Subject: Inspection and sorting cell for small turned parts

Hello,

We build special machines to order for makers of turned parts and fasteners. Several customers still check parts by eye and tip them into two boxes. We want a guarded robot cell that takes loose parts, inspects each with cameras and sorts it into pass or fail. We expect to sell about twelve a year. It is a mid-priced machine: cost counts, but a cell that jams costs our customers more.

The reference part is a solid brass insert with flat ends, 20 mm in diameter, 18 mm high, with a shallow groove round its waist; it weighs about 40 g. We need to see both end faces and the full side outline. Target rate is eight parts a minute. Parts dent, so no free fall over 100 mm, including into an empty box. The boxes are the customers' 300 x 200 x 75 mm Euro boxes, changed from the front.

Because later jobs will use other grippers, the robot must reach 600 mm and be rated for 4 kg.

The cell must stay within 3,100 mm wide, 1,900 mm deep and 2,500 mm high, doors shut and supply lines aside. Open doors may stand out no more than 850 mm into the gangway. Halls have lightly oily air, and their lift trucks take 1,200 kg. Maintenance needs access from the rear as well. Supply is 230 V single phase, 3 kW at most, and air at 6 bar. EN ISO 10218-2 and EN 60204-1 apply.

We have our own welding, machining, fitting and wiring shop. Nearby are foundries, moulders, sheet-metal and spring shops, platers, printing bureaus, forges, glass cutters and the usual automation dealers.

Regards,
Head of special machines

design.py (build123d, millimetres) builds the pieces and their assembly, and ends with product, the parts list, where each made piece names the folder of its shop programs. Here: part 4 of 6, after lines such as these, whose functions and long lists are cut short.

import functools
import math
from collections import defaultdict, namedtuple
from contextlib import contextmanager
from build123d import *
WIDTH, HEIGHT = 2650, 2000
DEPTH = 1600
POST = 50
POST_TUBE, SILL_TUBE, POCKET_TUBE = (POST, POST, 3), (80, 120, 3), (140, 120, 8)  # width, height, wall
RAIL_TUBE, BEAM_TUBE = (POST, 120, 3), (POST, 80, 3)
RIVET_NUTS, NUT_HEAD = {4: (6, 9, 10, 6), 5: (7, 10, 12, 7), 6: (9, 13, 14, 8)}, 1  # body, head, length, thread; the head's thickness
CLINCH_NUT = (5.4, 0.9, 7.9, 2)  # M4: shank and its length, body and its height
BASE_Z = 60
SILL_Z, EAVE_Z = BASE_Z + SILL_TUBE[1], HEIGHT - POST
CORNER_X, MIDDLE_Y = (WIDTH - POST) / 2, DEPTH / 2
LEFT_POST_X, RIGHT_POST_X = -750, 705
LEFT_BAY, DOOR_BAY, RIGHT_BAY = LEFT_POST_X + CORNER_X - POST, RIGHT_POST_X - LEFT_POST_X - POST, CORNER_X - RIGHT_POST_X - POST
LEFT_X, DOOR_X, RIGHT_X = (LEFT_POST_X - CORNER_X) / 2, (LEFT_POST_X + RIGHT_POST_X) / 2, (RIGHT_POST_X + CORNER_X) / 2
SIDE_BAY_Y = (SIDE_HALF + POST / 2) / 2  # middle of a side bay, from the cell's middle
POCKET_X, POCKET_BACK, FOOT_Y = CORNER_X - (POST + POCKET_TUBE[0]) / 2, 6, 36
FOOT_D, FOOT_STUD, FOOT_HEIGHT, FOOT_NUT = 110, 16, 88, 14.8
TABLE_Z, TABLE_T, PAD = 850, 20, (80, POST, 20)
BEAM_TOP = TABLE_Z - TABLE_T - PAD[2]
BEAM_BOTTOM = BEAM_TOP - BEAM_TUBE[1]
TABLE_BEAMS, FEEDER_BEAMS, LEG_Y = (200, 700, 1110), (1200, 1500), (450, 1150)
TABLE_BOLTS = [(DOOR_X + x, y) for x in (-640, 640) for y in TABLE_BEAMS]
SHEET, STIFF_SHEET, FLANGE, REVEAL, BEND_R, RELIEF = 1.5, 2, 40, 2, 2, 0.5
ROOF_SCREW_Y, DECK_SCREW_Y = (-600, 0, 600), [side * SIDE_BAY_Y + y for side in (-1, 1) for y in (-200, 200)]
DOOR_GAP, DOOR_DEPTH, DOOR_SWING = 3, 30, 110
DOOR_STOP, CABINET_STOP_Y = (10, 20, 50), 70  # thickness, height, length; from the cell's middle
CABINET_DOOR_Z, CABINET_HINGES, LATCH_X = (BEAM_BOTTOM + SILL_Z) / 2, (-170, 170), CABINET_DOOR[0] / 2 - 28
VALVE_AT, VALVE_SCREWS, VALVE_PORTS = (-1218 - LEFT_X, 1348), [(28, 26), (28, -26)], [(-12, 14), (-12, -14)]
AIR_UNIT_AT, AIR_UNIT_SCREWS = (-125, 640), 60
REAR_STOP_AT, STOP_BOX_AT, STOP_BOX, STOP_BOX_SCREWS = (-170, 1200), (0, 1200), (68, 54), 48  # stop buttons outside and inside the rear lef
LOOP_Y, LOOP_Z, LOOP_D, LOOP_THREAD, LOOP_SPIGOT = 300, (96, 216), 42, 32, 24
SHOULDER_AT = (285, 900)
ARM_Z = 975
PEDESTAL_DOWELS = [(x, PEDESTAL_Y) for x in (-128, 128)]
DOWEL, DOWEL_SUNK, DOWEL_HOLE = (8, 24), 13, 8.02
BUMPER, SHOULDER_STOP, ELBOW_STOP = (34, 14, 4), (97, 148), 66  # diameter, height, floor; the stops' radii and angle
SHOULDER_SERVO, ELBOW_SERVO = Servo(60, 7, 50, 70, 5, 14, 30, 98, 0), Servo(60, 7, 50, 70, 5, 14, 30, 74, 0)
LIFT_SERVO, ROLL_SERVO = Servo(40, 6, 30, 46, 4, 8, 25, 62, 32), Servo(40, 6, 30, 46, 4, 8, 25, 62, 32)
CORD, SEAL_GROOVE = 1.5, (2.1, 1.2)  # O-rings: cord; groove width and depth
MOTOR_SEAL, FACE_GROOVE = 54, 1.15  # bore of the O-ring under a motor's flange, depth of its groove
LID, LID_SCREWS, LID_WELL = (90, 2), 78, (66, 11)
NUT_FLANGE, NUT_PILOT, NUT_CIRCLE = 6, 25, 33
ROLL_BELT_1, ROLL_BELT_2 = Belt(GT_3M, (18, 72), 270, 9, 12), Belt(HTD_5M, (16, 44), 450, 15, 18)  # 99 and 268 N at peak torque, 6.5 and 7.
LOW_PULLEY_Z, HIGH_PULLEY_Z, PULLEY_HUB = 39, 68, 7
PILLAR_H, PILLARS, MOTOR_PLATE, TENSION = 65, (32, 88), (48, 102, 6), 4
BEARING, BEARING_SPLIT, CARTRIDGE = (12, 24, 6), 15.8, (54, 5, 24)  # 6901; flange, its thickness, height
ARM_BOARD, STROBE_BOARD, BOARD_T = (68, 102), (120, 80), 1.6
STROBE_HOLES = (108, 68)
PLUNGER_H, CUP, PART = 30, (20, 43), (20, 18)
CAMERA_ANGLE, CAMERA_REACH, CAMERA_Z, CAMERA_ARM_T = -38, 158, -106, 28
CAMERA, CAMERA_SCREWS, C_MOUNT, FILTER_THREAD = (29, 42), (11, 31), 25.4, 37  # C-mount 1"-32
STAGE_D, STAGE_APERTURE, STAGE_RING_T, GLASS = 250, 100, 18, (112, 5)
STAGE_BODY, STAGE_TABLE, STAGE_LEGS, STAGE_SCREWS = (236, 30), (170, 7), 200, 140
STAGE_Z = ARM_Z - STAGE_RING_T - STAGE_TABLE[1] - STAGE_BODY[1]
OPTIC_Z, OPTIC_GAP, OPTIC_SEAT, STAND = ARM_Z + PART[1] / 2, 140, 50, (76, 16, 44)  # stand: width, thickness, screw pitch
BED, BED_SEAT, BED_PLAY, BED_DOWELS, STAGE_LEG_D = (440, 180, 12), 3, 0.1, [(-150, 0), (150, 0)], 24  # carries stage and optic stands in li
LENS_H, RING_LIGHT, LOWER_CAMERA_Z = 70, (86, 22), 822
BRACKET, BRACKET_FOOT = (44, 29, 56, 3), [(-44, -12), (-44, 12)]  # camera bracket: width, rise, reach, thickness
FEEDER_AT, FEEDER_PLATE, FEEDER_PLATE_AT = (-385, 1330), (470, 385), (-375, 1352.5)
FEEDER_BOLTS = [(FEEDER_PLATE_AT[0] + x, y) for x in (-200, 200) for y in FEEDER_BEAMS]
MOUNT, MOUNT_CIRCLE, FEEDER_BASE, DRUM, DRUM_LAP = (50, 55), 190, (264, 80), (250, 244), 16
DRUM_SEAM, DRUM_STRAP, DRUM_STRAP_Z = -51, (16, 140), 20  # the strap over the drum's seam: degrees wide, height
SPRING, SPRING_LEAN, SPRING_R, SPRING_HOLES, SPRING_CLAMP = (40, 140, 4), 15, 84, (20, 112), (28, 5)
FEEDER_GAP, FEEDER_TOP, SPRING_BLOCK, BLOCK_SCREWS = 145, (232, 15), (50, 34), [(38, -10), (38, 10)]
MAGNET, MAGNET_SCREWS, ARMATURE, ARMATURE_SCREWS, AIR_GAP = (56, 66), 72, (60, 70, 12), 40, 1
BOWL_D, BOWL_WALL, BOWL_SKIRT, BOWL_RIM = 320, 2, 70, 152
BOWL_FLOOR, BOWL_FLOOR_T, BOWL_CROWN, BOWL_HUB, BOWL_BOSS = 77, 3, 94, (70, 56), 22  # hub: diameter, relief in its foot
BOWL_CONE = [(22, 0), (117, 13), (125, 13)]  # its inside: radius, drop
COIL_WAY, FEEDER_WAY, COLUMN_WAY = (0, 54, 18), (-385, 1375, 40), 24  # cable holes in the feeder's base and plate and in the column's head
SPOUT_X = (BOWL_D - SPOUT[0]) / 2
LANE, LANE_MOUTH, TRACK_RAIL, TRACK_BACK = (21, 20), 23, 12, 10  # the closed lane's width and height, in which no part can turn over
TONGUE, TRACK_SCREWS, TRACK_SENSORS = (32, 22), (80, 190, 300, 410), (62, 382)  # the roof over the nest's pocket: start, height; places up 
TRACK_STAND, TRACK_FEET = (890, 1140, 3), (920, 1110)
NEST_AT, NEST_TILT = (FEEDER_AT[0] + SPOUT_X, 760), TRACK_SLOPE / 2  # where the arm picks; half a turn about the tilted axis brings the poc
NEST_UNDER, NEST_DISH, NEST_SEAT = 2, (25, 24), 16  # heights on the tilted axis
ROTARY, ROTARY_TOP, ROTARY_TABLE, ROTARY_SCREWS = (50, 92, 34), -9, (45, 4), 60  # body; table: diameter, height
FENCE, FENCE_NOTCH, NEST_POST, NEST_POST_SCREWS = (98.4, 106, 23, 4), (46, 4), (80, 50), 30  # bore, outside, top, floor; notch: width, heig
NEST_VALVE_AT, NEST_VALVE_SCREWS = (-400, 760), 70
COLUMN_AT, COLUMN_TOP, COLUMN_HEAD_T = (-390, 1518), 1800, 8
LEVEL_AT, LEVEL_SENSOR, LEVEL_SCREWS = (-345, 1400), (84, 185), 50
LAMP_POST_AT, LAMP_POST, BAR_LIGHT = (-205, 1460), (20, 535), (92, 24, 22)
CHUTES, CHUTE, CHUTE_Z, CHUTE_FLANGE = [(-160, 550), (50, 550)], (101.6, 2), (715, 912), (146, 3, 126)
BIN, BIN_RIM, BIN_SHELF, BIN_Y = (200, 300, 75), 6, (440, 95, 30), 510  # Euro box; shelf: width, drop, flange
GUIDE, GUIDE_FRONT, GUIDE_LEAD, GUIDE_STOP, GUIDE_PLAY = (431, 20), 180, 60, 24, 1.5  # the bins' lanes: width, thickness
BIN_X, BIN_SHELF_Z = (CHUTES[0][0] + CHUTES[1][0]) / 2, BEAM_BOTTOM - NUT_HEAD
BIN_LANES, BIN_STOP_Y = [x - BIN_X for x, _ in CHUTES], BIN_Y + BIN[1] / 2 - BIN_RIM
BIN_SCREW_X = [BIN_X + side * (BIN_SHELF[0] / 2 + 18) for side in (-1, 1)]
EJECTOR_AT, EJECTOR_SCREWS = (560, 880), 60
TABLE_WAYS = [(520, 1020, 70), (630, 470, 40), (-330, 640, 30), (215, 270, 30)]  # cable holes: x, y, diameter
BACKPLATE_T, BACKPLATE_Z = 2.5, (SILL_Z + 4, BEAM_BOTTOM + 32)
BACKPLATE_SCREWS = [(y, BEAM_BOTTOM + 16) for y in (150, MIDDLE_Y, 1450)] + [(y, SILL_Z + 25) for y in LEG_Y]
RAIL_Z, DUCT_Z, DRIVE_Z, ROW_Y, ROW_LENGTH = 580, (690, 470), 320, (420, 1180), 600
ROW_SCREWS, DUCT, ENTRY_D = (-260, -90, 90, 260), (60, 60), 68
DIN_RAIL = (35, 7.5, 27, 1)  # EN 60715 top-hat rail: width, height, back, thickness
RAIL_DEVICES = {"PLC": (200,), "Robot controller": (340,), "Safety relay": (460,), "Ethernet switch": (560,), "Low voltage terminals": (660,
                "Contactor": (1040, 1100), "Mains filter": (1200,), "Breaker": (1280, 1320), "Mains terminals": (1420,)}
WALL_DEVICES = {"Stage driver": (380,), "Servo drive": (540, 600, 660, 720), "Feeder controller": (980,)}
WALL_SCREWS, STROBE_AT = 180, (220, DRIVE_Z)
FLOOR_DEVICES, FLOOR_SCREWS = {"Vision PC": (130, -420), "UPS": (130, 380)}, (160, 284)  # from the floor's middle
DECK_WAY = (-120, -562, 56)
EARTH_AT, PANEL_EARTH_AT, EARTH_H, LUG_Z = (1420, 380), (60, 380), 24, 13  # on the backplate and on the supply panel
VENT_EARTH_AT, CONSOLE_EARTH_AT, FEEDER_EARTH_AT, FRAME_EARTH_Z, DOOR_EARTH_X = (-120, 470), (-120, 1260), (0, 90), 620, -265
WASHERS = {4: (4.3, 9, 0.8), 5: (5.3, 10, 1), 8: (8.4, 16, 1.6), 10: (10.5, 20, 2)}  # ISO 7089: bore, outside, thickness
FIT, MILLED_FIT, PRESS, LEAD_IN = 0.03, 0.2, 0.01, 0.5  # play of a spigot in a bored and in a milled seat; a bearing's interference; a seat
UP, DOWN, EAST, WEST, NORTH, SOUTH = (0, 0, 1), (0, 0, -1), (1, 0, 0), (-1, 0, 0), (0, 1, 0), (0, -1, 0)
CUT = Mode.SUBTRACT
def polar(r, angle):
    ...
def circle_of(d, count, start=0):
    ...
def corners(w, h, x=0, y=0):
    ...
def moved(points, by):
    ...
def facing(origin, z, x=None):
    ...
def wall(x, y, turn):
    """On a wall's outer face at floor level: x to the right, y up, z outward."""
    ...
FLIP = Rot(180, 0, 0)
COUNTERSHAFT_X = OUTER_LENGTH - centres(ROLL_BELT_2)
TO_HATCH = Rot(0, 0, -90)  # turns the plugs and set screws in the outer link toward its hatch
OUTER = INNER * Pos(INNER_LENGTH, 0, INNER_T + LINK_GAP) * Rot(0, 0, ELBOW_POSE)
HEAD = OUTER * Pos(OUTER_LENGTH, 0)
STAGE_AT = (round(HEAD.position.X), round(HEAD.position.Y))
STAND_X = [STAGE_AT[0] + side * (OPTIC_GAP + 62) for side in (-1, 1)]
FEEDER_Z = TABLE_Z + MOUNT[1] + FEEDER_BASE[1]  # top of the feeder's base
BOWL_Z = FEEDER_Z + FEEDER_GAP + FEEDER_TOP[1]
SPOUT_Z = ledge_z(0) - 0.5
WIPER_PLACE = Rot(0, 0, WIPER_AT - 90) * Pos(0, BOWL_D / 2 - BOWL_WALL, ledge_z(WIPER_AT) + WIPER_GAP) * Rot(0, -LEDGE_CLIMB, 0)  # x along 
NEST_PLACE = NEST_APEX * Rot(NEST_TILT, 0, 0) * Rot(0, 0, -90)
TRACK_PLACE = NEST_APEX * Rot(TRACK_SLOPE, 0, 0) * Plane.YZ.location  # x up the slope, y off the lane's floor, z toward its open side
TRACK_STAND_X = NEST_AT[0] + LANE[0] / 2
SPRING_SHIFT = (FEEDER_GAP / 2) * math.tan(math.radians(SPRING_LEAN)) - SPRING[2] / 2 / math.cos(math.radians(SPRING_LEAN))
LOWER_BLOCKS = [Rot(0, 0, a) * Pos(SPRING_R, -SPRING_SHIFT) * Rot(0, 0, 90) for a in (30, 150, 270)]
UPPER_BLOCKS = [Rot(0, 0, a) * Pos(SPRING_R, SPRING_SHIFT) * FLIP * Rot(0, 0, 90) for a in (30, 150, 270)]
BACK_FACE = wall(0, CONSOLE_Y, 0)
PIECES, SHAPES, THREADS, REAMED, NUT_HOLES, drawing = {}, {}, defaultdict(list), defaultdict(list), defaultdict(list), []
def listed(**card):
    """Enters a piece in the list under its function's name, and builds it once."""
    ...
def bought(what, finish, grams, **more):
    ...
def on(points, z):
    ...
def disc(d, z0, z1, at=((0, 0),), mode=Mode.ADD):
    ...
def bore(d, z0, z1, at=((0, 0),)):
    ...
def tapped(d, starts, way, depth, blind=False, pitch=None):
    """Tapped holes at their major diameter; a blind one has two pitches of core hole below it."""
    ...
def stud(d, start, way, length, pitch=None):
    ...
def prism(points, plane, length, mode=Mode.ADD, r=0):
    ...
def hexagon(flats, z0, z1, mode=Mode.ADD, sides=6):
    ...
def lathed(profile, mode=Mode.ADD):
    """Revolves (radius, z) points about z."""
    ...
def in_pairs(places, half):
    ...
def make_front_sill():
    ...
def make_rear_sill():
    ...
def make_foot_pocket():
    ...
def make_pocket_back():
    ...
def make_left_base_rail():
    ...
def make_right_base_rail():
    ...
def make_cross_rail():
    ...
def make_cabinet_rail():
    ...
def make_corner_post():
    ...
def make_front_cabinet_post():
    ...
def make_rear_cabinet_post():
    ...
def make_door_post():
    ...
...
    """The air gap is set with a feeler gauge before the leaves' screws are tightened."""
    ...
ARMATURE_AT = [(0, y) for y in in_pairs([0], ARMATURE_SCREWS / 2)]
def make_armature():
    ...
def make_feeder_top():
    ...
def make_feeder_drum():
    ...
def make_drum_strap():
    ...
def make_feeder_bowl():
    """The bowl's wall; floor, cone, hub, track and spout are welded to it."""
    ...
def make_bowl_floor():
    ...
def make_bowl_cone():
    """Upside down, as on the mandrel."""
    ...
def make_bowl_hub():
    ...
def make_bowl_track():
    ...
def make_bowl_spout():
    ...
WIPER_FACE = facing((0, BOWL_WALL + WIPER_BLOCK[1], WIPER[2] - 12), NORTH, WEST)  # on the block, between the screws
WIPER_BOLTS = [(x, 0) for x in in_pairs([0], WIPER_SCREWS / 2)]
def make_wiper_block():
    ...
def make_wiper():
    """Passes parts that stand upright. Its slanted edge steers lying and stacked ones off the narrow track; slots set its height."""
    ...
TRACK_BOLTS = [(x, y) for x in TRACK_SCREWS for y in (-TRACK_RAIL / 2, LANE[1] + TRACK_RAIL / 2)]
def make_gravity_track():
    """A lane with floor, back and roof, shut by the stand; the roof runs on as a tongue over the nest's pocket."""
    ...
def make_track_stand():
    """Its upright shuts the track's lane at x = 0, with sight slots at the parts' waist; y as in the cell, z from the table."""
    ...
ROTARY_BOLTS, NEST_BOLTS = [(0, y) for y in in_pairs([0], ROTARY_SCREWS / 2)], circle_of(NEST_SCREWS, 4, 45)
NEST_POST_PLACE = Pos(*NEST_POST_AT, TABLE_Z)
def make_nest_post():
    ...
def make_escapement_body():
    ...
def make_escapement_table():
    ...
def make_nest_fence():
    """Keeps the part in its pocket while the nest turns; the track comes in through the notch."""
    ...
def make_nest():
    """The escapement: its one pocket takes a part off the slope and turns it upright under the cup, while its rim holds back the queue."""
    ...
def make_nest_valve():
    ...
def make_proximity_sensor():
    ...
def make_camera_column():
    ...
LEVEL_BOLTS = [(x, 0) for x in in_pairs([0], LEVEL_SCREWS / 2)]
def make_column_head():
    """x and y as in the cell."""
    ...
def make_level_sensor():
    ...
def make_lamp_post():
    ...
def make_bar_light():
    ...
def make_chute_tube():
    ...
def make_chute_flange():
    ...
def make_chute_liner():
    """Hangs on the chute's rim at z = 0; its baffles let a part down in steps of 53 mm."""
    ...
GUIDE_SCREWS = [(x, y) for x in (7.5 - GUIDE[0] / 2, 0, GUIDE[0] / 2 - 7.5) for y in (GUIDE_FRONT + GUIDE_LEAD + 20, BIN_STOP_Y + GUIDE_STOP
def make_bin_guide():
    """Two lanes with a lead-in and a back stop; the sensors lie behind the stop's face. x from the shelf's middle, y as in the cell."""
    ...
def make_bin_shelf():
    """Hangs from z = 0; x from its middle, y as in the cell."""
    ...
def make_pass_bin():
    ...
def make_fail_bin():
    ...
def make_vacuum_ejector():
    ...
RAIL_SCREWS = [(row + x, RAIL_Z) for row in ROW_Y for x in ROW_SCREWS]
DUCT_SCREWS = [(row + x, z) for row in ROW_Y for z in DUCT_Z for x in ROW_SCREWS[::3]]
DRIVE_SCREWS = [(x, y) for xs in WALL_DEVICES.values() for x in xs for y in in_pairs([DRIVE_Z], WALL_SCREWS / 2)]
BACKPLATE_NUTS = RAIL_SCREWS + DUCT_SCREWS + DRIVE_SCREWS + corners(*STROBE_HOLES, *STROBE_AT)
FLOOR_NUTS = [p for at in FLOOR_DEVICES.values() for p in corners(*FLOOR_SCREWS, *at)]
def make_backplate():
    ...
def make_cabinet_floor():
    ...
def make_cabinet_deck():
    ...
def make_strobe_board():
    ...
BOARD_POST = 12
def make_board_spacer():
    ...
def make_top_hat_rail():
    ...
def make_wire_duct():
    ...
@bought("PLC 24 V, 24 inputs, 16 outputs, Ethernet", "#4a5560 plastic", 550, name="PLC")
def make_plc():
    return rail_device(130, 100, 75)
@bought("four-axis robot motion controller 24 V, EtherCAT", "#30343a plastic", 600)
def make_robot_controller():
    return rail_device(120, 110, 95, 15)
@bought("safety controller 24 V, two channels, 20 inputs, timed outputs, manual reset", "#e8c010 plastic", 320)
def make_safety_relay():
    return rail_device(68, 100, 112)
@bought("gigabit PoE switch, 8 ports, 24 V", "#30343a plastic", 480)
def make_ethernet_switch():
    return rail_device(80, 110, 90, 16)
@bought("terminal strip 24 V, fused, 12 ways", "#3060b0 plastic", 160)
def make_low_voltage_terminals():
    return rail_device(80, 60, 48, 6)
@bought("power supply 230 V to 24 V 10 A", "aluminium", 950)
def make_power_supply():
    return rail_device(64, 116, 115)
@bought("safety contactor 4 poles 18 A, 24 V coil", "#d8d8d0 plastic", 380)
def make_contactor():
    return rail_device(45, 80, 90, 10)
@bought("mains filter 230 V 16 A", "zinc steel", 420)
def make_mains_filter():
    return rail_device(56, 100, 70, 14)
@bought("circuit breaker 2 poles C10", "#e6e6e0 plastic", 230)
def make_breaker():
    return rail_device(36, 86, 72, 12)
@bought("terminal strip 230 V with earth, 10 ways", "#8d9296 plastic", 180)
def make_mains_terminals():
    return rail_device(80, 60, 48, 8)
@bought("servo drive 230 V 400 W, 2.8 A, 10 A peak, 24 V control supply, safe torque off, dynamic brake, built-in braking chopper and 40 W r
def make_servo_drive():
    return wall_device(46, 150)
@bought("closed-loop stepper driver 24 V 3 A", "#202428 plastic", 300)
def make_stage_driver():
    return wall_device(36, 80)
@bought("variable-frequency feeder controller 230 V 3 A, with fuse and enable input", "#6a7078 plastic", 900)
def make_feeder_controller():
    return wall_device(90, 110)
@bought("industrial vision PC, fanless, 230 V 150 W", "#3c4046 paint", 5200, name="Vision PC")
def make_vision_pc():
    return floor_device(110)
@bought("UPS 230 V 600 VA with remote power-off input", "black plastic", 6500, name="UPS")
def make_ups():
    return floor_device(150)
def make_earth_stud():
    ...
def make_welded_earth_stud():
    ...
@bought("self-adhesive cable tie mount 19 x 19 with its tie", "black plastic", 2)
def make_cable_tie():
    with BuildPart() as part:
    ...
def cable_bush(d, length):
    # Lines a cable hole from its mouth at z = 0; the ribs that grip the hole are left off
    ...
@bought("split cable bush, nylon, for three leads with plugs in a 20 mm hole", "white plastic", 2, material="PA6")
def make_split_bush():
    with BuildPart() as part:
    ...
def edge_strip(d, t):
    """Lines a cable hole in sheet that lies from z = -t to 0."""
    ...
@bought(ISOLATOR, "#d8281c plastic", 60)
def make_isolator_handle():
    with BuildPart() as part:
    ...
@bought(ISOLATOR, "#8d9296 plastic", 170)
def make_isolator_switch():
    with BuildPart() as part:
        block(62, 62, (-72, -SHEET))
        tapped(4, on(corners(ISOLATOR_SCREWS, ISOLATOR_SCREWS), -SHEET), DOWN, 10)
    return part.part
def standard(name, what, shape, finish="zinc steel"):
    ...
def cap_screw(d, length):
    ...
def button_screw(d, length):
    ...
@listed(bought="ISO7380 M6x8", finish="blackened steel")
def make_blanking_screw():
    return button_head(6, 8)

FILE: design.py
@functools.cache
def set_screw(d, length):
    def shape():
        with BuildPart() as part:
            disc(d, -length, 0)
            hexagon(d / 2, -0.39 * length, 0, CUT)
        return part.part
    return standard(f"Set screw M{d}x{length}", f"ISO4026 M{d}x{length}", shape, "blackened steel")


@functools.cache
def washer(d):
    def shape():
        inside, outside, t = WASHERS[d]
        with BuildPart() as part:
            disc(outside, 0, t)
            bore(inside, 0, t)
        return part.part
    return standard(f"Washer M{d}", f"ISO7089 M{d}", shape)


@functools.cache
def o_ring(inside):
    def shape():
        with BuildPart() as part:
            Torus((inside + CORD) / 2, CORD / 2)
        return part.part
    return standard(f"O-ring {inside:g}x{CORD}", f"ORING {inside:g}x{CORD}", shape, "black rubber")


@functools.cache
def rivet_nut(d):
    # Its head lies on the wall at z = 0; the bulge that setting raises behind the wall is left off
    def shape():
        body, head, length, threaded = RIVET_NUTS[d]
        with BuildPart() as part:
            disc(head, 0, NUT_HEAD)
            disc(body, -length, 0)
            bore(d + 0.4, threaded - length, NUT_HEAD)
            tapped(d, [(0, 0, threaded - length)], DOWN, threaded)
        return part.part
    return standard(f"Rivet nut M{d}", f"knurled flat-head rivet nut M{d}, steel, for a 3 mm wall", shape)


@listed(bought="CLINCH M4", finish="zinc steel")
def make_clinch_nut():
    shank, sunk, body, h = CLINCH_NUT
    with BuildPart() as part:
        disc(body, 0, h)
        disc(shank, -sunk, 0)
        bore(4, -sunk, h)
    return part.part


def plain_nut(d, flats, h):
    with BuildPart() as part:
        hexagon(flats, 0, h)
        bore(d, 0, h)
    return part.part


@listed(bought="ISO4032 M16", finish="zinc steel")
def make_foot_nut():
    return plain_nut(FOOT_STUD, 24, FOOT_NUT)


@listed(bought="ISO7040 M8", finish="zinc steel")
def make_shaft_nut():
    with BuildPart() as part:
        hexagon(13, 0, 6.8)
        lathed([(0, 6.8), (6.1, 6.8), (6.1, 8.2), (5.2, 9.2), (0, 9.2)])
        bore(8, 0, 9.2)
    return part.part


@listed(bought="ISO4035 M8x1", finish="nickel")
def make_sensor_nut():
    return plain_nut(8, 13, 4)


@listed(bought="ISO2338 8x24", finish="steel")
def make_dowel():
    with BuildPart() as part:
        disc(DOWEL[0], 0, DOWEL[1])
    return part.part


@bought("diamond locating pin 8 x 24, hardened and ground, shank p6", "steel", 8)
def make_diamond_pin():
    """Relieved along x, toward its round partner."""
    d, length = DOWEL
    with BuildPart() as part:
        prism([(0.3 * d, 0), (0.12 * d, d / 2), (-0.12 * d, d / 2), (-0.3 * d, 0), (-0.12 * d, -d / 2), (0.12 * d, -d / 2)], Plane.XY, length)
        disc(d, 0, length, mode=Mode.INTERSECT)
        disc(d + 2 * PRESS, 0, DOWEL_SUNK)
    return part.part


@bought("hardened spacer washer 8.4 x 15 x 4", "blackened steel", 4)
def make_shaft_washer():
    with BuildPart() as part:
        disc(SHAFT_COLLAR[0], 0, SHAFT_WASHER_T)
        bore(WASHERS[8][0], 0, SHAFT_WASHER_T)
    return part.part


@listed(bought="TAPPING 3.5x13", finish="zinc steel")
def make_hood_screw():
    with BuildPart() as part:
        disc(7, 0, 2.6)
        disc(3.5, -13, 0)
    return part.part


@bought("cable gland M20 x 1.5 with strain relief", "black plastic", 12)
def make_mains_gland():
    with BuildPart() as part:
        stud(20, (0, 0, 0), DOWN, 9, 1.5)
        hexagon(24, 0, 5)
        disc(26, 5, 28)
        bore(12, -9, 28)
    return part.part


def bearing_ring(inside, outside):
    with BuildPart() as part:
        disc(outside, 0, BEARING[2])
        bore(inside, 0, BEARING[2])
    return part.part


@listed(bought="BEARING 6901", finish="steel")
def make_bearing_inner_ring():
    return bearing_ring(BEARING[0], BEARING_SPLIT)


@listed(bought="BEARING 6901", finish="steel")
def make_bearing_outer_ring():
    return bearing_ring(BEARING_SPLIT + 0.1, BEARING[1])

# ================================================================ putting it together: places, bodies, joins and order
PLACES, BODIES, JOINS, ORDER, JOINTS, STOPS, COUPLES = defaultdict(list), {"frame": []}, [], [], [], [], []
bench, carrier, DOOR_STOPS = [ORDER], ["frame"], {}


def pointing(frame, way):
    return [round(v, 5) for v in Vector(way).transform(Plane(frame).reverse_transform, is_direction=True)]


def shift(frame, move):
    return [round(v, 3) for v in Vector(spot(frame, move)) - frame.position]


def spot(frame, point=(0, 0, 0)):
    return [round(v, 3) for v in (frame * Pos(point)).position]


def place(piece, at, body=None):
    PLACES[piece.title].append(at)
    copy = f"{piece.title}-{len(PLACES[piece.title])}"
    BODIES.setdefault(body or carrier[-1], []).append(copy)
    return copy


def way_in(frame, way, travel, then):
    """From its place outward: along way in the frame's axes, then by further moves in the cell's axes."""
    return {"path": [shift(frame, Vector(way) * travel), *map(list, then)]} if then else {"from": pointing(frame, way), "travel": travel}


def step(copies, frame, way, travel, then=()):
    bench[-1].append({"put": copies, **way_in(frame, way, travel, then)})
    return copies[0] if len(copies) == 1 else copies


def fit(piece, at, way=UP, travel=60, body=None, then=()):
    """Puts one copy in its place; way is the side it comes from, in its own axes."""
    return step([place(piece, at, body)], at, way, travel, then)


def fit_unit(parts, at, way=UP, travel=60):
    """Puts the parts of one bought unit in together; a part is a piece, or a piece and the body that carries it."""
    return step([place(p[0], at, p[1]) if isinstance(p, tuple) else place(p, at) for p in parts], at, way, travel)


def fit_all(piece, frame, points, way=UP, travel=30, body=None, then=()):
    """Screws, nuts and washers at points of a frame, with their heads toward way."""
    return step([place(piece, frame * facing(p, way), body) for p in points], frame, way, travel, then)


def set_in(how, piece, holder, frame, points, way=UP, travel=20):
    """Rivet nuts and clinch nuts, each joined to the piece that holds it."""
    nuts = [place(piece, frame * facing(p, way)) for p in points]
    step(nuts, frame, way, travel)
    join(how, holder, *nuts)


def line_hole(holder, at, d, length):
    join("press", fit(cable_bush(d, length), at, UP, length + 10), holder)


def lay_in(piece, at, how):
    bench[-1].append({"put": [place(piece, at)], "in_place": how})
    return bench[-1][-1]["put"][0]


@contextmanager
def moving_with(body):
    carrier.append(body)
    yield
    carrier.pop()


@contextmanager
def built_aside(name, frame, way=UP, travel=60, then=()):
    bench.append([])
    yield
    steps = bench.pop()
    bench[-1].append({"group": name, "steps": steps})
    step(["@" + name], frame, way, travel, then)


def join(how, copy, *others):
    JOINS.extend([copy, other, how] for other in others)
    return copy


def joint(name, kind, on_body, frame, axis=UP, moves=None, **more):
    JOINTS.append({"name": name, "type": kind, "on": on_body, "moves": moves or name, "at": spot(frame), "axis": pointing(frame, axis), **more})


def fit_dowels(holder, frame, points):
    """A round pin and, at a second point, a diamond pin that forgives an error in their pitch."""
    turn = math.degrees(math.atan2(points[-1][1] - points[0][1], points[-1][0] - points[0][0]))
    for piece, at in zip((make_dowel, make_diamond_pin), points):
        join("press", holder, fit(piece, frame * Pos(*at, -DOWEL_SUNK) * Rot(0, 0, turn), UP, 30))


def fit_sensors(frame, points, way, wall_t):
    """Screwed into a wall from way until they stand 2 behind its face at the points, and locked by a nut."""
    for piece, back in ((make_proximity_sensor, 2), (make_sensor_nut, wall_t)):
        fit_all(piece, frame, [Vector(p) + Vector(way) * back for p in points], way, 50)


def panel_screws(frame, w, heights, then=(), t=SHEET):
    for side in (-1, 1):
        fit_all(button_screw(5, 16), frame, [(side * (w / 2 - NUT_HEAD - t), y, -POST / 2) for y in heights], (-side, 0, 0), 100, then=then)


def over_the_top(frame, inward=80):
    """The way to a panel's back while the roof is off."""
    return [shift(frame, (0, 0, -inward)), (0, 0, HEIGHT)]


CELL = Location()
ALONG_X, ALONG_Y = facing((0, 0, 0), EAST, NORTH), facing((0, 0, 0), NORTH, WEST)
REAR = Pos(0, DEPTH) * Rot(0, 0, 180)  # takes a piece of the front to the rear
BEAM_Z = BEAM_TOP - BEAM_TUBE[1] / 2
TABLE = Pos(0, 0, TABLE_Z)
BACKPLATE = wall(RIGHT_POST_X + POST / 2 + NUT_HEAD + BACKPLATE_T, 0, 90)
CONSOLE = Pos(RIGHT_X, 0)
FEEDER = Pos(*FEEDER_AT, FEEDER_Z)
DOOR_WALLS = {"front": wall(DOOR_X, 0, 0), "rear": wall(DOOR_X, DEPTH, 180)}
VALVE_PLACE = wall(LEFT_X, 0, 0) * Pos(VALVE_AT)
AIR_UNIT_PLACE = wall(LEFT_X, DEPTH, 180) * Pos(*AIR_UNIT_AT, -SHEET)
SUPPLY_WALL = wall(RIGHT_X, DEPTH, 180)
CABINET_DOORS = {end: wall(WIDTH / 2, MIDDLE_Y + side * SIDE_BAY_Y, 90) * Pos(0, CABINET_DOOR_Z) * Rot(0, 0, 90 + 90 * side) for end, side in (("front", -1), ("rear", 1))}
EARTHS = {"supply panel": SUPPLY_WALL * Pos(*PANEL_EARTH_AT, -SHEET) * FLIP, "vent panel": wall(RIGHT_X, 0, 0) * Pos(*VENT_EARTH_AT, -SHEET) * FLIP,
          "frame": wall(CORNER_X - POST / 2, MIDDLE_Y, -90) * Pos(0, FRAME_EARTH_Z), "console": CONSOLE * BACK_FACE * Pos(*CONSOLE_EARTH_AT, -STIFF_SHEET) * FLIP,
          "feeder": FEEDER * Pos(FEEDER_EARTH_AT), **{f"{end} cabinet door": door * Pos(DOOR_EARTH_X, 0, -SHEET) * FLIP for end, door in CABINET_DOORS.items()}}
REAR_STOP_PLACE, STOP_BOX_PLACE = wall(LEFT_X, DEPTH, 180) * Pos(REAR_STOP_AT), wall(LEFT_X, DEPTH, 180) * Pos(*STOP_BOX_AT, -SHEET) * FLIP
LOOP_PLACE = wall(-WIDTH / 2, LOOP_Y, -90) * Pos(0, LOOP_Z[1])
CAMERA_PLACE = HEAD * Rot(0, 0, CAMERA_ANGLE) * Pos(CAMERA_REACH, 0, CAMERA_Z)


def weld_earth(name, holder):
    join("weld", fit(make_welded_earth_stud, EARTHS[name], UP, 30), holder)


def weld_stops(name, frame, heights, rails):
    """Two bars behind a door's free edge, on the rails below and above it."""
    t, h, _ = DOOR_STOP
    for z, rail in zip((heights[0] + h / 2, heights[1] - h / 2), rails):
        DOOR_STOPS[name] = join("weld", fit(make_door_stop, frame * Pos(0, z, -DOOR_DEPTH - t / 2) * Rot(0, 90, 0), WEST), rail)

def weld_frame():
    """MIG welded on a level bed and powder coated; then it gets its rivet nuts and feet."""
    base_z, roof_z, post_y = BASE_Z + SILL_TUBE[1] / 2, HEIGHT - POST / 2, (POST / 2, DEPTH - POST / 2)
    sills = [fit(make_front_sill, Pos(0, SILL_TUBE[0] / 2, base_z) * ALONG_X, NORTH)]
    cross = [join("weld", fit(piece, Pos(x, MIDDLE_Y, base_z) * ALONG_Y, NORTH, 130), sills[0]) for piece, x in ((make_cross_rail, LEFT_POST_X), (make_cabinet_rail, RIGHT_POST_X))]
    sills.append(join("weld", fit(make_rear_sill, REAR * Pos(0, SILL_TUBE[0] / 2, base_z) * ALONG_X, NORTH, 130), *cross))
    pockets = {}
    for k, end in enumerate((CELL, REAR)):
        for side in (-1, 1):
            at = end * Pos(side * POCKET_X * (1 - 2 * k), 0, base_z) * ALONG_Y
            pockets[k, side] = join("weld", fit(make_foot_pocket, at, NORTH, 130), sills[k])
            join("weld", fit(make_pocket_back, at * Pos(0, 0, SILL_TUBE[0] - POCKET_BACK)), pockets[k, side])
    posts = {}
    for k, side, piece, turn in ((0, -1, make_corner_post, 0), (1, -1, make_corner_post, -90), (0, 1, make_front_cabinet_post, 90), (1, 1, make_rear_cabinet_post, 180)):
        posts[k, side] = join("weld", fit(piece, Pos(side * CORNER_X, post_y[k]) * Rot(0, 0, turn), UP, 130), pockets[k, side])
    base_rails, side_posts, door_posts, bearers = {}, {}, {}, {}
    for side, piece, post in ((-1, make_left_base_rail, make_side_post), (1, make_right_base_rail, make_latch_post)):
        base_rails[side] = join("weld", fit(piece, Pos(side * CORNER_X, MIDDLE_Y, base_z) * ALONG_Y, (-side, 0, 0)), posts[0, side], posts[1, side])
        side_posts[side] = join("weld", fit(post, Pos(side * CORNER_X, MIDDLE_Y)), base_rails[side])
    weld_earth("frame", side_posts[1])
    for k, end in enumerate(CABINET_DOORS):
        waist = join("weld", fit(make_waist_rail, Pos(CORNER_X, MIDDLE_Y + (2 * k - 1) * SIDE_BAY_Y, BEAM_Z) * ALONG_Y, WEST), posts[k, 1], side_posts[1])
        weld_stops(f"{end} cabinet", wall(WIDTH / 2, MIDDLE_Y + (2 * k - 1) * CABINET_STOP_Y, 90), (SILL_Z, BEAM_BOTTOM), (base_rails[1], waist))
    for side, x, rail, leg, bearer in ((-1, LEFT_POST_X, cross[0], make_table_leg, make_bearer), (1, RIGHT_POST_X, cross[1], make_cabinet_leg, make_cabinet_bearer)):
        for k in (0, 1):
            door_posts[k, side] = join("weld", fit(make_door_post, Pos(x, post_y[k]) * Rot(0, 0, 90 + 90 * side)), sills[k])
        legs = [join("weld", fit(leg, Pos(x, y)), rail) for y in LEG_Y]
        bearers[side] = join("weld", fit(bearer, Pos(x, MIDDLE_Y, BEAM_Z) * ALONG_Y, EAST), door_posts[0, side], door_posts[1, side], *legs)
    for y in TABLE_BEAMS + FEEDER_BEAMS:
        beam = join("weld", fit(make_shelf_beam if y in TABLE_BEAMS[:2] else make_table_beam, Pos(DOOR_X, y, BEAM_Z) * ALONG_X, NORTH, 90), *bearers.values())
        for at in TABLE_BOLTS + FEEDER_BOLTS:
            if at[1] == y:
                join("weld", fit(make_table_pad, Pos(*at, BEAM_TOP)), beam)
    roof = [join("weld", fit(piece, end * Pos(0, POST / 2, roof_z) * ALONG_X, NORTH), *[p[k, side] for p in (posts, door_posts) for side in (-1, 1)])
            for k, (piece, end) in enumerate(((make_front_roof_rail, CELL), (make_rear_roof_rail, REAR)))]
    for side, end in ((1, CELL), (-1, REAR)):
        join("weld", fit(make_side_roof_rail, end * Pos(CORNER_X, MIDDLE_Y, roof_z) * ALONG_Y, NORTH), *roof, side_posts[side])
    for x in (LEFT_POST_X, RIGHT_POST_X):
        join("weld", fit(make_roof_tie, Pos(x, MIDDLE_Y, roof_z) * ALONG_Y, NORTH), *roof)
    for k, (end, doors) in enumerate(DOOR_WALLS.items()):
        weld_stops(end, doors, (SILL_Z, EAVE_Z), (sills[k], roof[k]))
    for name in list(PLACES):
        SHAPES[name]()
        for k, at in enumerate(PLACES[name], 1):
            for d, face, points in NUT_HOLES[name]:
                set_in("crimp", rivet_nut(d), f"{name}-{k}", at, points, face)
    for x, y in corners(2 * POCKET_X, DEPTH - 2 * FOOT_Y, 0, MIDDLE_Y):
        with built_aside(f"foot {len(PLACES['Foot pad']) + 1}", CELL, DOWN, 40):
            fit_unit([make_foot_pad, make_foot_stud], Pos(x, y))
            fit(make_foot_nut, Pos(x, y, BASE_Z - FOOT_NUT))
        fit(make_foot_nut, Pos(x, y, BASE_Z + POCKET_TUBE[2]), UP, 25)


def fit_earth(at, t):
    fit(make_earth_stud, at)
    fit_all(button_screw(5, 8), at, [(0, 0, -t)], DOWN)


def fit_cabinet():
    floor, deck = Pos(RIGHT_X, MIDDLE_Y, SILL_Z), Pos(RIGHT_X, MIDDLE_Y, BEAM_TOP)
    with built_aside("cabinet floor", floor):
        set_in("press", make_clinch_nut, fit(make_cabinet_floor, floor), floor, on(FLOOR_NUTS, -STIFF_SHEET), DOWN)
    panel_screws(floor, RIGHT_BAY, DECK_SCREW_Y, t=STIFF_SHEET)
    with built_aside("wired backplate", BACKPLATE):
        set_in("press", make_clinch_nut, fit(make_backplate, BACKPLATE), BACKPLATE, on(BACKPLATE_NUTS, -BACKPLATE_T), DOWN)
        for z in DUCT_Z:
            lay_in(edge_strip(ENTRY_D, BACKPLATE_T), BACKPLATE * Pos(MIDDLE_Y, z), "wound")
        fit_earth(BACKPLATE * Pos(EARTH_AT), BACKPLATE_T)
        rails = [fit(make_top_hat_rail, BACKPLATE * Pos(row, RAIL_Z)) for row in ROW_Y]
        fit_all(button_screw(4, 6), BACKPLATE, on(RAIL_SCREWS, DIN_RAIL[3]))
        for row in ROW_Y:
            for z in DUCT_Z:
                fit(make_wire_duct, BACKPLATE * Pos(row, z))
        fit_all(button_screw(4, 8), BACKPLATE, on(DUCT_SCREWS, 2))
        for name, places in RAIL_DEVICES.items():
            for y in places:
                join("snap", fit(SHAPES[name], BACKPLATE * Pos(y, RAIL_Z)), rails[y > MIDDLE_Y])
        for name, places in WALL_DEVICES.items():
            for y in places:
                fit(SHAPES[name], BACKPLATE * Pos(y, DRIVE_Z))
        fit_all(button_screw(4, 8), BACKPLATE, on(DRIVE_SCREWS, 2))
        fit_all(make_board_spacer, BACKPLATE, on(corners(*STROBE_HOLES, *STROBE_AT), 0))
        fit(make_strobe_board, BACKPLATE * Pos(*STROBE_AT, BOARD_POST))
        fit_all(button_screw(4, 8), BACKPLATE, on(corners(*STROBE_HOLES, *STROBE_AT), BOARD_POST + BOARD_T))
    fit_all(button_screw(5, 16), BACKPLATE, on(BACKPLATE_SCREWS, 0))
    for name, at in FLOOR_DEVICES.items():
        fit(SHAPES[name], floor * Pos(at))
        fit_all(button_screw(4, 6), floor, on(corners(*FLOOR_SCREWS, *at), 2))
    fit(make_cabinet_deck, deck, SOUTH, DEPTH)
    lay_in(edge_strip(DECK_WAY[2], STIFF_SHEET), deck * Pos(DECK_WAY[:2]), "wound")
    panel_screws(deck, RIGHT_BAY, DECK_SCREW_Y, [(0, 0, -100), (RIGHT_BAY, 0, 0)], STIFF_SHEET)


def camera_on_bracket(bracket, camera):
    fit(make_camera_bracket, bracket)
    fit(make_camera, camera, EAST)
    fit_all(cap_screw(3, 8), camera, [(-CAMERA[0] / 2 - BRACKET[3], 0, z) for z in CAMERA_SCREWS], WEST, 12)


def fit_bins():
    shelf = Pos(BIN_X, 0, BIN_SHELF_Z)
    floor = shelf * Pos(0, 0, -BIN_SHELF[1])
    with built_aside("bin shelf", shelf, DOWN):
        hanger = fit(make_bin_shelf, shelf)
        fit(make_bin_guide, floor, UP, 110)
        fit_all(button_screw(5, 16), floor, on(GUIDE_SCREWS, -STIFF_SHEET), DOWN)
        fit_sensors(floor, [(x, BIN_STOP_Y, GUIDE[1] / 2) for x in BIN_LANES], NORTH, GUIDE_STOP)
    fit_all(button_screw(6, 16), CELL, [(x, y, BIN_SHELF_Z - STIFF_SHEET) for x in BIN_SCREW_X for y in TABLE_BEAMS[:2]], DOWN)
    for piece, x in zip((make_pass_bin, make_fail_bin), BIN_LANES):
        join("rests", fit(piece, floor * Pos(x, BIN_Y), SOUTH, 700), hanger)


def fit_nest():
    """The rotary table's end stops are set with a part in the pocket, at the track and under the cup."""
    fit(make_nest_post, NEST_POST_PLACE)
    fit_all(cap_screw(6, 30), TABLE, on(NEST_FEET, -TABLE_T), DOWN, 35)
    fit_unit([make_escapement_body, (make_escapement_table, "nest")], NEST_PLACE)
    fit(make_nest_fence, NEST_PLACE)
    fit_all(cap_screw(6, 50), NEST_PLACE, on(ROTARY_BOLTS, ROTARY_TOP + FENCE[3]), travel=85)
    with moving_with("nest"):
        pocket = fit(make_nest, NEST_PLACE)
        fit_all(cap_screw(5, 20), NEST_PLACE, on(NEST_BOLTS, NEST_SEAT), travel=40)
        join("rests", fit(make_workpiece, Pos(*NEST_AT, ARM_Z)), pocket)
    joint("nest", "hinge", "frame", NEST_PLACE, range=[0, 180])
    fit(make_nest_valve, TABLE * Pos(NEST_VALVE_AT))
    fit_all(cap_screw(5, 14), TABLE, on(NEST_VALVE_FEET, 5))
    with built_aside("track", CELL):
        fit(make_track_stand, TABLE * Pos(TRACK_STAND_X, 0))
        fit(make_gravity_track, TRACK_PLACE, DOWN)
        fit_all(cap_screw(4, 16), TRACK_PLACE, on(TRACK_BOLTS, LANE[0] / 2 + TRACK_STAND[2]))
        fit_sensors(TRACK_PLACE, [(x, PART[1] / 2, -LANE[0] / 2) for x in TRACK_SENSORS], DOWN, TRACK_BACK)
    fit_all(cap_screw(6, 16), TABLE, on(TRACK_FOOT, TRACK_STAND[2]))


def fit_stations():
    table = fit(make_table, TABLE)
    fit_all(cap_screw(12, 35), TABLE, on(TABLE_BOLTS, 0), travel=40)
    for x, y, d in TABLE_WAYS:
        line_hole(table, TABLE * Pos(x, y), d, TABLE_T)
    fit_dowels(table, TABLE * Pos(SHOULDER_AT), PEDESTAL_DOWELS)
    fit_dowels(table, TABLE * Pos(STAGE_AT), BED_DOWELS)
    fit(make_optic_bed, TABLE * Pos(STAGE_AT))
    for k, chute in enumerate(CHUTES):
        with built_aside(f"chute {k + 1}", CELL, UP, 150):
            pipe = join("weld", fit(make_chute_tube, Pos(chute)), fit(make_chute_flange, TABLE * Pos(chute), UP, 80))  # TIG
        fit_all(cap_screw(5, 12), TABLE * Pos(chute), on(CHUTE_SCREWS, CHUTE_FLANGE[1]))
        join("rests", fit(make_chute_liner, Pos(*chute, CHUTE_Z[1]), UP, 210), pipe)
    fit(make_vacuum_ejector, TABLE * Pos(EJECTOR_AT))
    fit_all(cap_screw(5, 14), TABLE, on(EJECTOR_FEET, 5))
    # the camera under the glass
    camera = LOWER_BRACKET * Pos(0, 0, CAMERA[1] / 2) * FLIP
    with built_aside("lower camera", CELL, DOWN, 90):
        camera_on_bracket(LOWER_BRACKET, camera)
        fit(make_lens, camera, DOWN)
    fit_all(cap_screw(5, 12), LOWER_BRACKET, on(BRACKET_FOOT, BRACKET[1] - BRACKET[3]), DOWN)
    fit(make_ring_light, camera * Pos(0, 0, -LENS_H), DOWN)
    # the stage
    stage = Pos(*STAGE_AT, STAGE_Z)
    fit_all(make_stage_leg, Pos(STAGE_AT), on(STAGE_FEET, BED_Z))
    fit_unit([make_stage_body, (make_stage_table, "stage")], stage)
    fit_all(cap_screw(6, 100), stage, on(STAGE_FEET, STAGE_BODY[1] - 7), travel=110)
    with moving_with("stage"):
        ring = fit(make_stage_ring, Pos(*STAGE_AT, ARM_Z - STAGE_RING_T))
        fit_all(cap_screw(5, 20), Pos(*STAGE_AT, ARM_Z - 6), on(circle_of(STAGE_SCREWS, 4), 0))
        glass = join("glue", fit(make_stage_glass, Pos(*STAGE_AT, ARM_Z)), ring)
        join("rests", fit(make_workpiece, Pos(*STAGE_AT, ARM_Z)), glass)
    joint("stage", "hinge", "frame", stage)
    # the backlit profile
    for side, x in zip((-1, 1), STAND_X):
        stand = facing((x, STAGE_AT[1], OPTIC_Z), (-side, 0, 0), (0, -side, 0))
        with built_aside(f"profile optic {side}", CELL):
            fit(make_optic_stand, stand)
            if side < 0:
                fit(make_backlight, stand * Pos(0, 0, 62) * FLIP, DOWN, 90)
            else:
                fit(make_telecentric_lens, stand * Pos(0, 0, 62 - TELECENTRIC_H) * FLIP, DOWN, 120)
                fit(make_camera, stand * Pos(0, 0, 62 - TELECENTRIC_H) * FLIP)
            fit_all(set_screw(6, 12), stand, [(0, OPTIC_SEAT / 2 - FIT + 12, 0)], NORTH)  # nylon-tipped
    fit_all(cap_screw(6, 40), TABLE, on(STAND_FEET, -TABLE_T), DOWN, 45)


def fit_bowl():
    """TIG welded, its seams ground flush inside, and passivated."""
    bowl = Pos(*FEEDER_AT, BOWL_Z)
    wiper = bowl * WIPER_PLACE
    with built_aside("feeder bowl", CELL, UP, 80):
        hub = fit(make_bowl_hub, bowl)
        floor = join("weld", fit(make_bowl_floor, bowl), hub)
        join("weld", fit(make_bowl_cone, bowl * Pos(0, 0, BOWL_FLOOR + BOWL_CONE[-1][1]) * FLIP, DOWN), floor, hub)
        side = join("weld", fit(make_feeder_bowl, bowl, UP, 100), floor)
        join("weld", fit(make_bowl_track, bowl, UP, 100), floor, side)
        join("weld", fit(make_bowl_spout, bowl * Pos(SPOUT_X, 0, SPOUT_Z)), side)
        join("weld", fit(make_wiper_block, wiper * WIPER_FACE), side)
        fit(make_wiper, wiper, NORTH, 40)
        fit_all(washer(5), wiper * WIPER_FACE, on(WIPER_BOLTS, BOWL_WALL))
        fit_all(button_screw(5, 8), wiper * WIPER_FACE, on(WIPER_BOLTS, BOWL_WALL + WASHERS[5][2]))
    fit(washer(10), bowl * Pos(0, 0, BOWL_CROWN))
    fit(cap_screw(10, 110), bowl * Pos(0, 0, BOWL_CROWN + WASHERS[10][2]), UP, 115)

def fit_feeder():
    """All its screws are set with threadlocker."""
    top = FEEDER * Pos(0, 0, FEEDER_GAP)
    with built_aside("feeder plate", CELL):
        plate = fit(make_feeder_plate, TABLE)
        column = join("weld", fit(make_camera_column, TABLE * Pos(COLUMN_AT)), plate)
        head = join("weld", fit(make_column_head, Pos(0, 0, COLUMN_TOP)), column)
        line_hole(plate, TABLE * Pos(FEEDER_WAY[:2]), FEEDER_WAY[2], TABLE_T)
        for at in (LEVEL_AT, (NEST_AT[0], FEEDER_AT[1])):
            line_hole(head, Pos(*at, COLUMN_TOP + COLUMN_HEAD_T), COLUMN_WAY, COLUMN_HEAD_T - 1)
        fit(make_lamp_post, TABLE * Pos(LAMP_POST_AT))
        fit_all(cap_screw(8, 30), TABLE, [(*LAMP_POST_AT, -TABLE_T)], DOWN, 35)
        with built_aside("feeder drive", CELL):
            base = fit(make_feeder_base, FEEDER)
            weld_earth("feeder", base)
            line_hole(base, FEEDER * Pos(COIL_WAY[:2]), COIL_WAY[2], 12)
            step([place(make_rubber_mount, TABLE * Pos(p)) for p in moved(MOUNTS_AT, FEEDER_AT)], CELL, DOWN, 30)
            fit(make_feeder_magnet, FEEDER)
            fit_all(cap_screw(6, 20), FEEDER, [(x, 0, 8) for x in in_pairs([0], MAGNET_SCREWS / 2)])
            for at in LOWER_BLOCKS:
                fit(make_spring_block, FEEDER * at)
                fit_all(cap_screw(8, 45), FEEDER * at, on(BLOCK_SCREWS, SPRING_BLOCK[1]), travel=50)
            with built_aside("feeder top", CELL):
                fit(make_feeder_top, top)
                fit(make_armature, top, DOWN)
                fit_all(cap_screw(6, 25), top, on(ARMATURE_AT, FEEDER_TOP[1]))
                for at in UPPER_BLOCKS:
                    fit(make_spring_block, top * at)
                    fit_all(cap_screw(8, 45), top * at, on(BLOCK_SCREWS, SPRING_BLOCK[1]), travel=50)
            for at in LOWER_BLOCKS:
                leaf = FEEDER * at * facing((SPRING_SHIFT, 0, FEEDER_GAP / 2), (math.cos(LEAN), 0, -math.sin(LEAN)), NORTH)
                fit(make_feeder_leaf, leaf, WEST)
                for side in (-1, 1):
                    clamp = leaf * Rot(90 - 90 * side, 0, 0) * Pos(0, SPRING_HOLES[1] / 2, SPRING[2] / 2)
                    fit(make_leaf_clamp, clamp, UP, 15)
                    fit_all(cap_screw(8, 20), clamp, on(LEAF_SCREWS, SPRING_CLAMP[1]), UP, 22)
            drum = FEEDER * Pos(0, 0, -DRUM_LAP) * Rot(0, 0, DRUM_SEAM)
            with built_aside("feeder drum", CELL, UP, 190):
                join("weld", fit(make_feeder_drum, drum), fit(make_drum_strap, drum * Pos(0, 0, DRUM_STRAP_Z) * Rot(0, 0, -DRUM_STRAP[0] / 2), EAST, 20))  # TIG
            for angle in DRUM_SCREWS:
                fit_all(button_screw(4, 8), FEEDER, [(*polar(DRUM[0] / 2, angle), -DRUM_LAP / 2)], (*polar(1, angle), 0), 12)
        fit_all(cap_screw(10, 30), TABLE, on(moved(MOUNTS_AT, FEEDER_AT), -TABLE_T), DOWN, 35)
    fit_all(cap_screw(12, 35), TABLE, on(FEEDER_BOLTS, 0), travel=40)
    fit_bowl()
    lamp = TABLE * Pos(*LAMP_POST_AT, LAMP_POST[1])
    fit(make_bar_light, lamp)
    fit_all(cap_screw(6, 30), lamp, [(0, 0, BAR_LIGHT[2])], travel=35)
    fit(make_level_sensor, Pos(*LEVEL_AT, COLUMN_TOP), DOWN)
    fit_all(cap_screw(5, 16), Pos(*LEVEL_AT, COLUMN_TOP), on(LEVEL_BOLTS, COLUMN_HEAD_T))
    camera = TRACK_BRACKET * Pos(0, 0, -CAMERA[1] / 2)
    with built_aside("track camera", CELL, DOWN):
        camera_on_bracket(TRACK_BRACKET, camera)
        fit(make_lens, camera, DOWN)
    fit_all(cap_screw(5, 10), TRACK_BRACKET, on(BRACKET_FOOT, BRACKET[1] - BRACKET[3]), DOWN)
    fit(make_ring_light, camera * Pos(0, 0, -LENS_H), DOWN)

def fit_servo(name, servo, at):
    if servo in (SHOULDER_SERVO, ELBOW_SERVO):
        fit(o_ring(MOTOR_SEAL), at * Pos(0, 0, FACE_GROOVE / 2), DOWN, 20)
    parts = [SHAPES[f"{name.capitalize()} {part}"] for part in ("stator", "encoder", "brake")[:3 if servo.brake else 2]]
    fit_unit([*parts, (SHAPES[f"{name.capitalize()} rotor"], f"{name} rotor")], at, DOWN, 40)
    fit_all(cap_screw(servo.bolt, 2 * servo.flange_t), at, on(motor_screws(servo), -servo.flange_t), DOWN, 16)
    joint(f"{name} rotor", "hinge", carrier[-1], at)


def fit_reducer(name, gear, at, pose):
    """The wave generator goes on the motor's shaft, then the unit with its O-ring over it."""
    part = lambda which: SHAPES[f"{name.capitalize()} {which}"]
    generator = fit(part("wave generator"), at, body=f"{name} rotor")
    fit(cap_screw(5, 14), at * Pos(0, 0, GENERATOR_TOP), body=f"{name} rotor")
    with built_aside(f"{name} reducer", at):
        _, cup = step([place(part("circular spline"), at), place(part("flexspline"), at * Rot(0, 0, pose), "inner link")], at, UP, 60)
        fit(o_ring(gear.spigot - 2 * CORD), at * Pos(0, 0, -gear.spigot_t / 2), DOWN, 20)
    fit_all(cap_screw(5, 20), at, on(circle_of(gear.circle, gear.bolts), gear.flange_t))
    return generator, cup


def fit_bumpers(frame, points, way=UP):
    fit_all(make_stop_bumper, frame, points, way, 10)
    fit_all(cap_screw(10, 20), frame, [Vector(p) + Vector(way) * BUMPER[2] for p in points], way, 35)


def fit_hub(gear, lid, length):
    """Screws a link to a reducer's output through the well under a lid; lid looks outward."""
    fit_all(cap_screw(gear.out_bolt, length), lid, on(circle_of(gear.out_circle, 8), -LID_WELL[1]), travel=40)
    fit(make_hub_lid, lid * Pos(0, 0, -LID[1]), travel=10)
    fit_all(button_screw(3, 6), lid, on(circle_of(LID_SCREWS, 3), 0), travel=10)


def fit_pinion(piece, belt, x, body):
    at = OUTER * Pos(x, 0, LOW_PULLEY_Z if belt is ROLL_BELT_2 else HIGH_PULLEY_Z) * TO_HATCH
    bears_at = BEARING[0] / 2 - KEY_SUNK + KEY[0] if body == "countershaft" else ROLL_SERVO.shaft / 2 - FLAT
    pulley = fit(piece, at, DOWN, 55, body)
    fit_all(set_screw(4, 5), at, [(bears_at + 5, 0, belt.pulley_w + PULLEY_HUB / 2)], EAST, 8, body)
    return pulley


def fit_nut(ring, core, nut, at, body):
    fit_unit([ring, (core, body)], at)
    fit_all(cap_screw(4, 16), at, on(circle_of(nut.circle, 6), NUT_FLANGE))


def fit_nut_pulley(piece, belt, screw, at, body):
    """at: on the nut's face, looking away from the nut."""
    pulley = fit(piece, at * Pos(0, 0, belt.pulley_w) * FLIP, DOWN, 20, body)
    fit_all(button_screw(4, screw), at, on(circle_of(NUT_CIRCLE, 6), belt.pulley_w), body=body)  # low heads let a belt pass between the pulleys
    return pulley


def build_countershaft(at):
    """The nut clamps collar, inner rings and spacer as one stack."""
    bearing = lambda z: fit_unit([make_bearing_outer_ring, (make_bearing_inner_ring, "countershaft")], at * Pos(0, 0, z), UP, 50)
    fit(make_motor_plate, at)
    cartridge = fit(make_bearing_cartridge, at * TO_HATCH)
    fit_all(cap_screw(4, 10), at, on(motor_screws(ROLL_SERVO), CARTRIDGE[1]))
    with built_aside("countershaft stack", at, DOWN, 50):
        shaft = fit(make_countershaft, at * TO_HATCH, body="countershaft")
        outer, lower = bearing(-MOTOR_PLATE[2])
        fit(make_bearing_spacer, at, UP, 45, "countershaft")
    join("press", outer, cartridge)
    join("press", shaft, lower, bearing(CARTRIDGE[2] - BEARING[2])[1])
    with moving_with("countershaft"):
        fit(make_shaft_washer, at * Pos(0, 0, CARTRIDGE[2]))
        fit(make_shaft_nut, at * Pos(0, 0, CARTRIDGE[2] + SHAFT_WASHER_T))
        fit(make_parallel_key, at * TO_HATCH, EAST, 10)
    return fit_pinion(make_counter_pulley, ROLL_BELT_1, COUNTERSHAFT_X, "countershaft"), fit_pinion(make_counter_pinion, ROLL_BELT_2, COUNTERSHAFT_X, "countershaft")
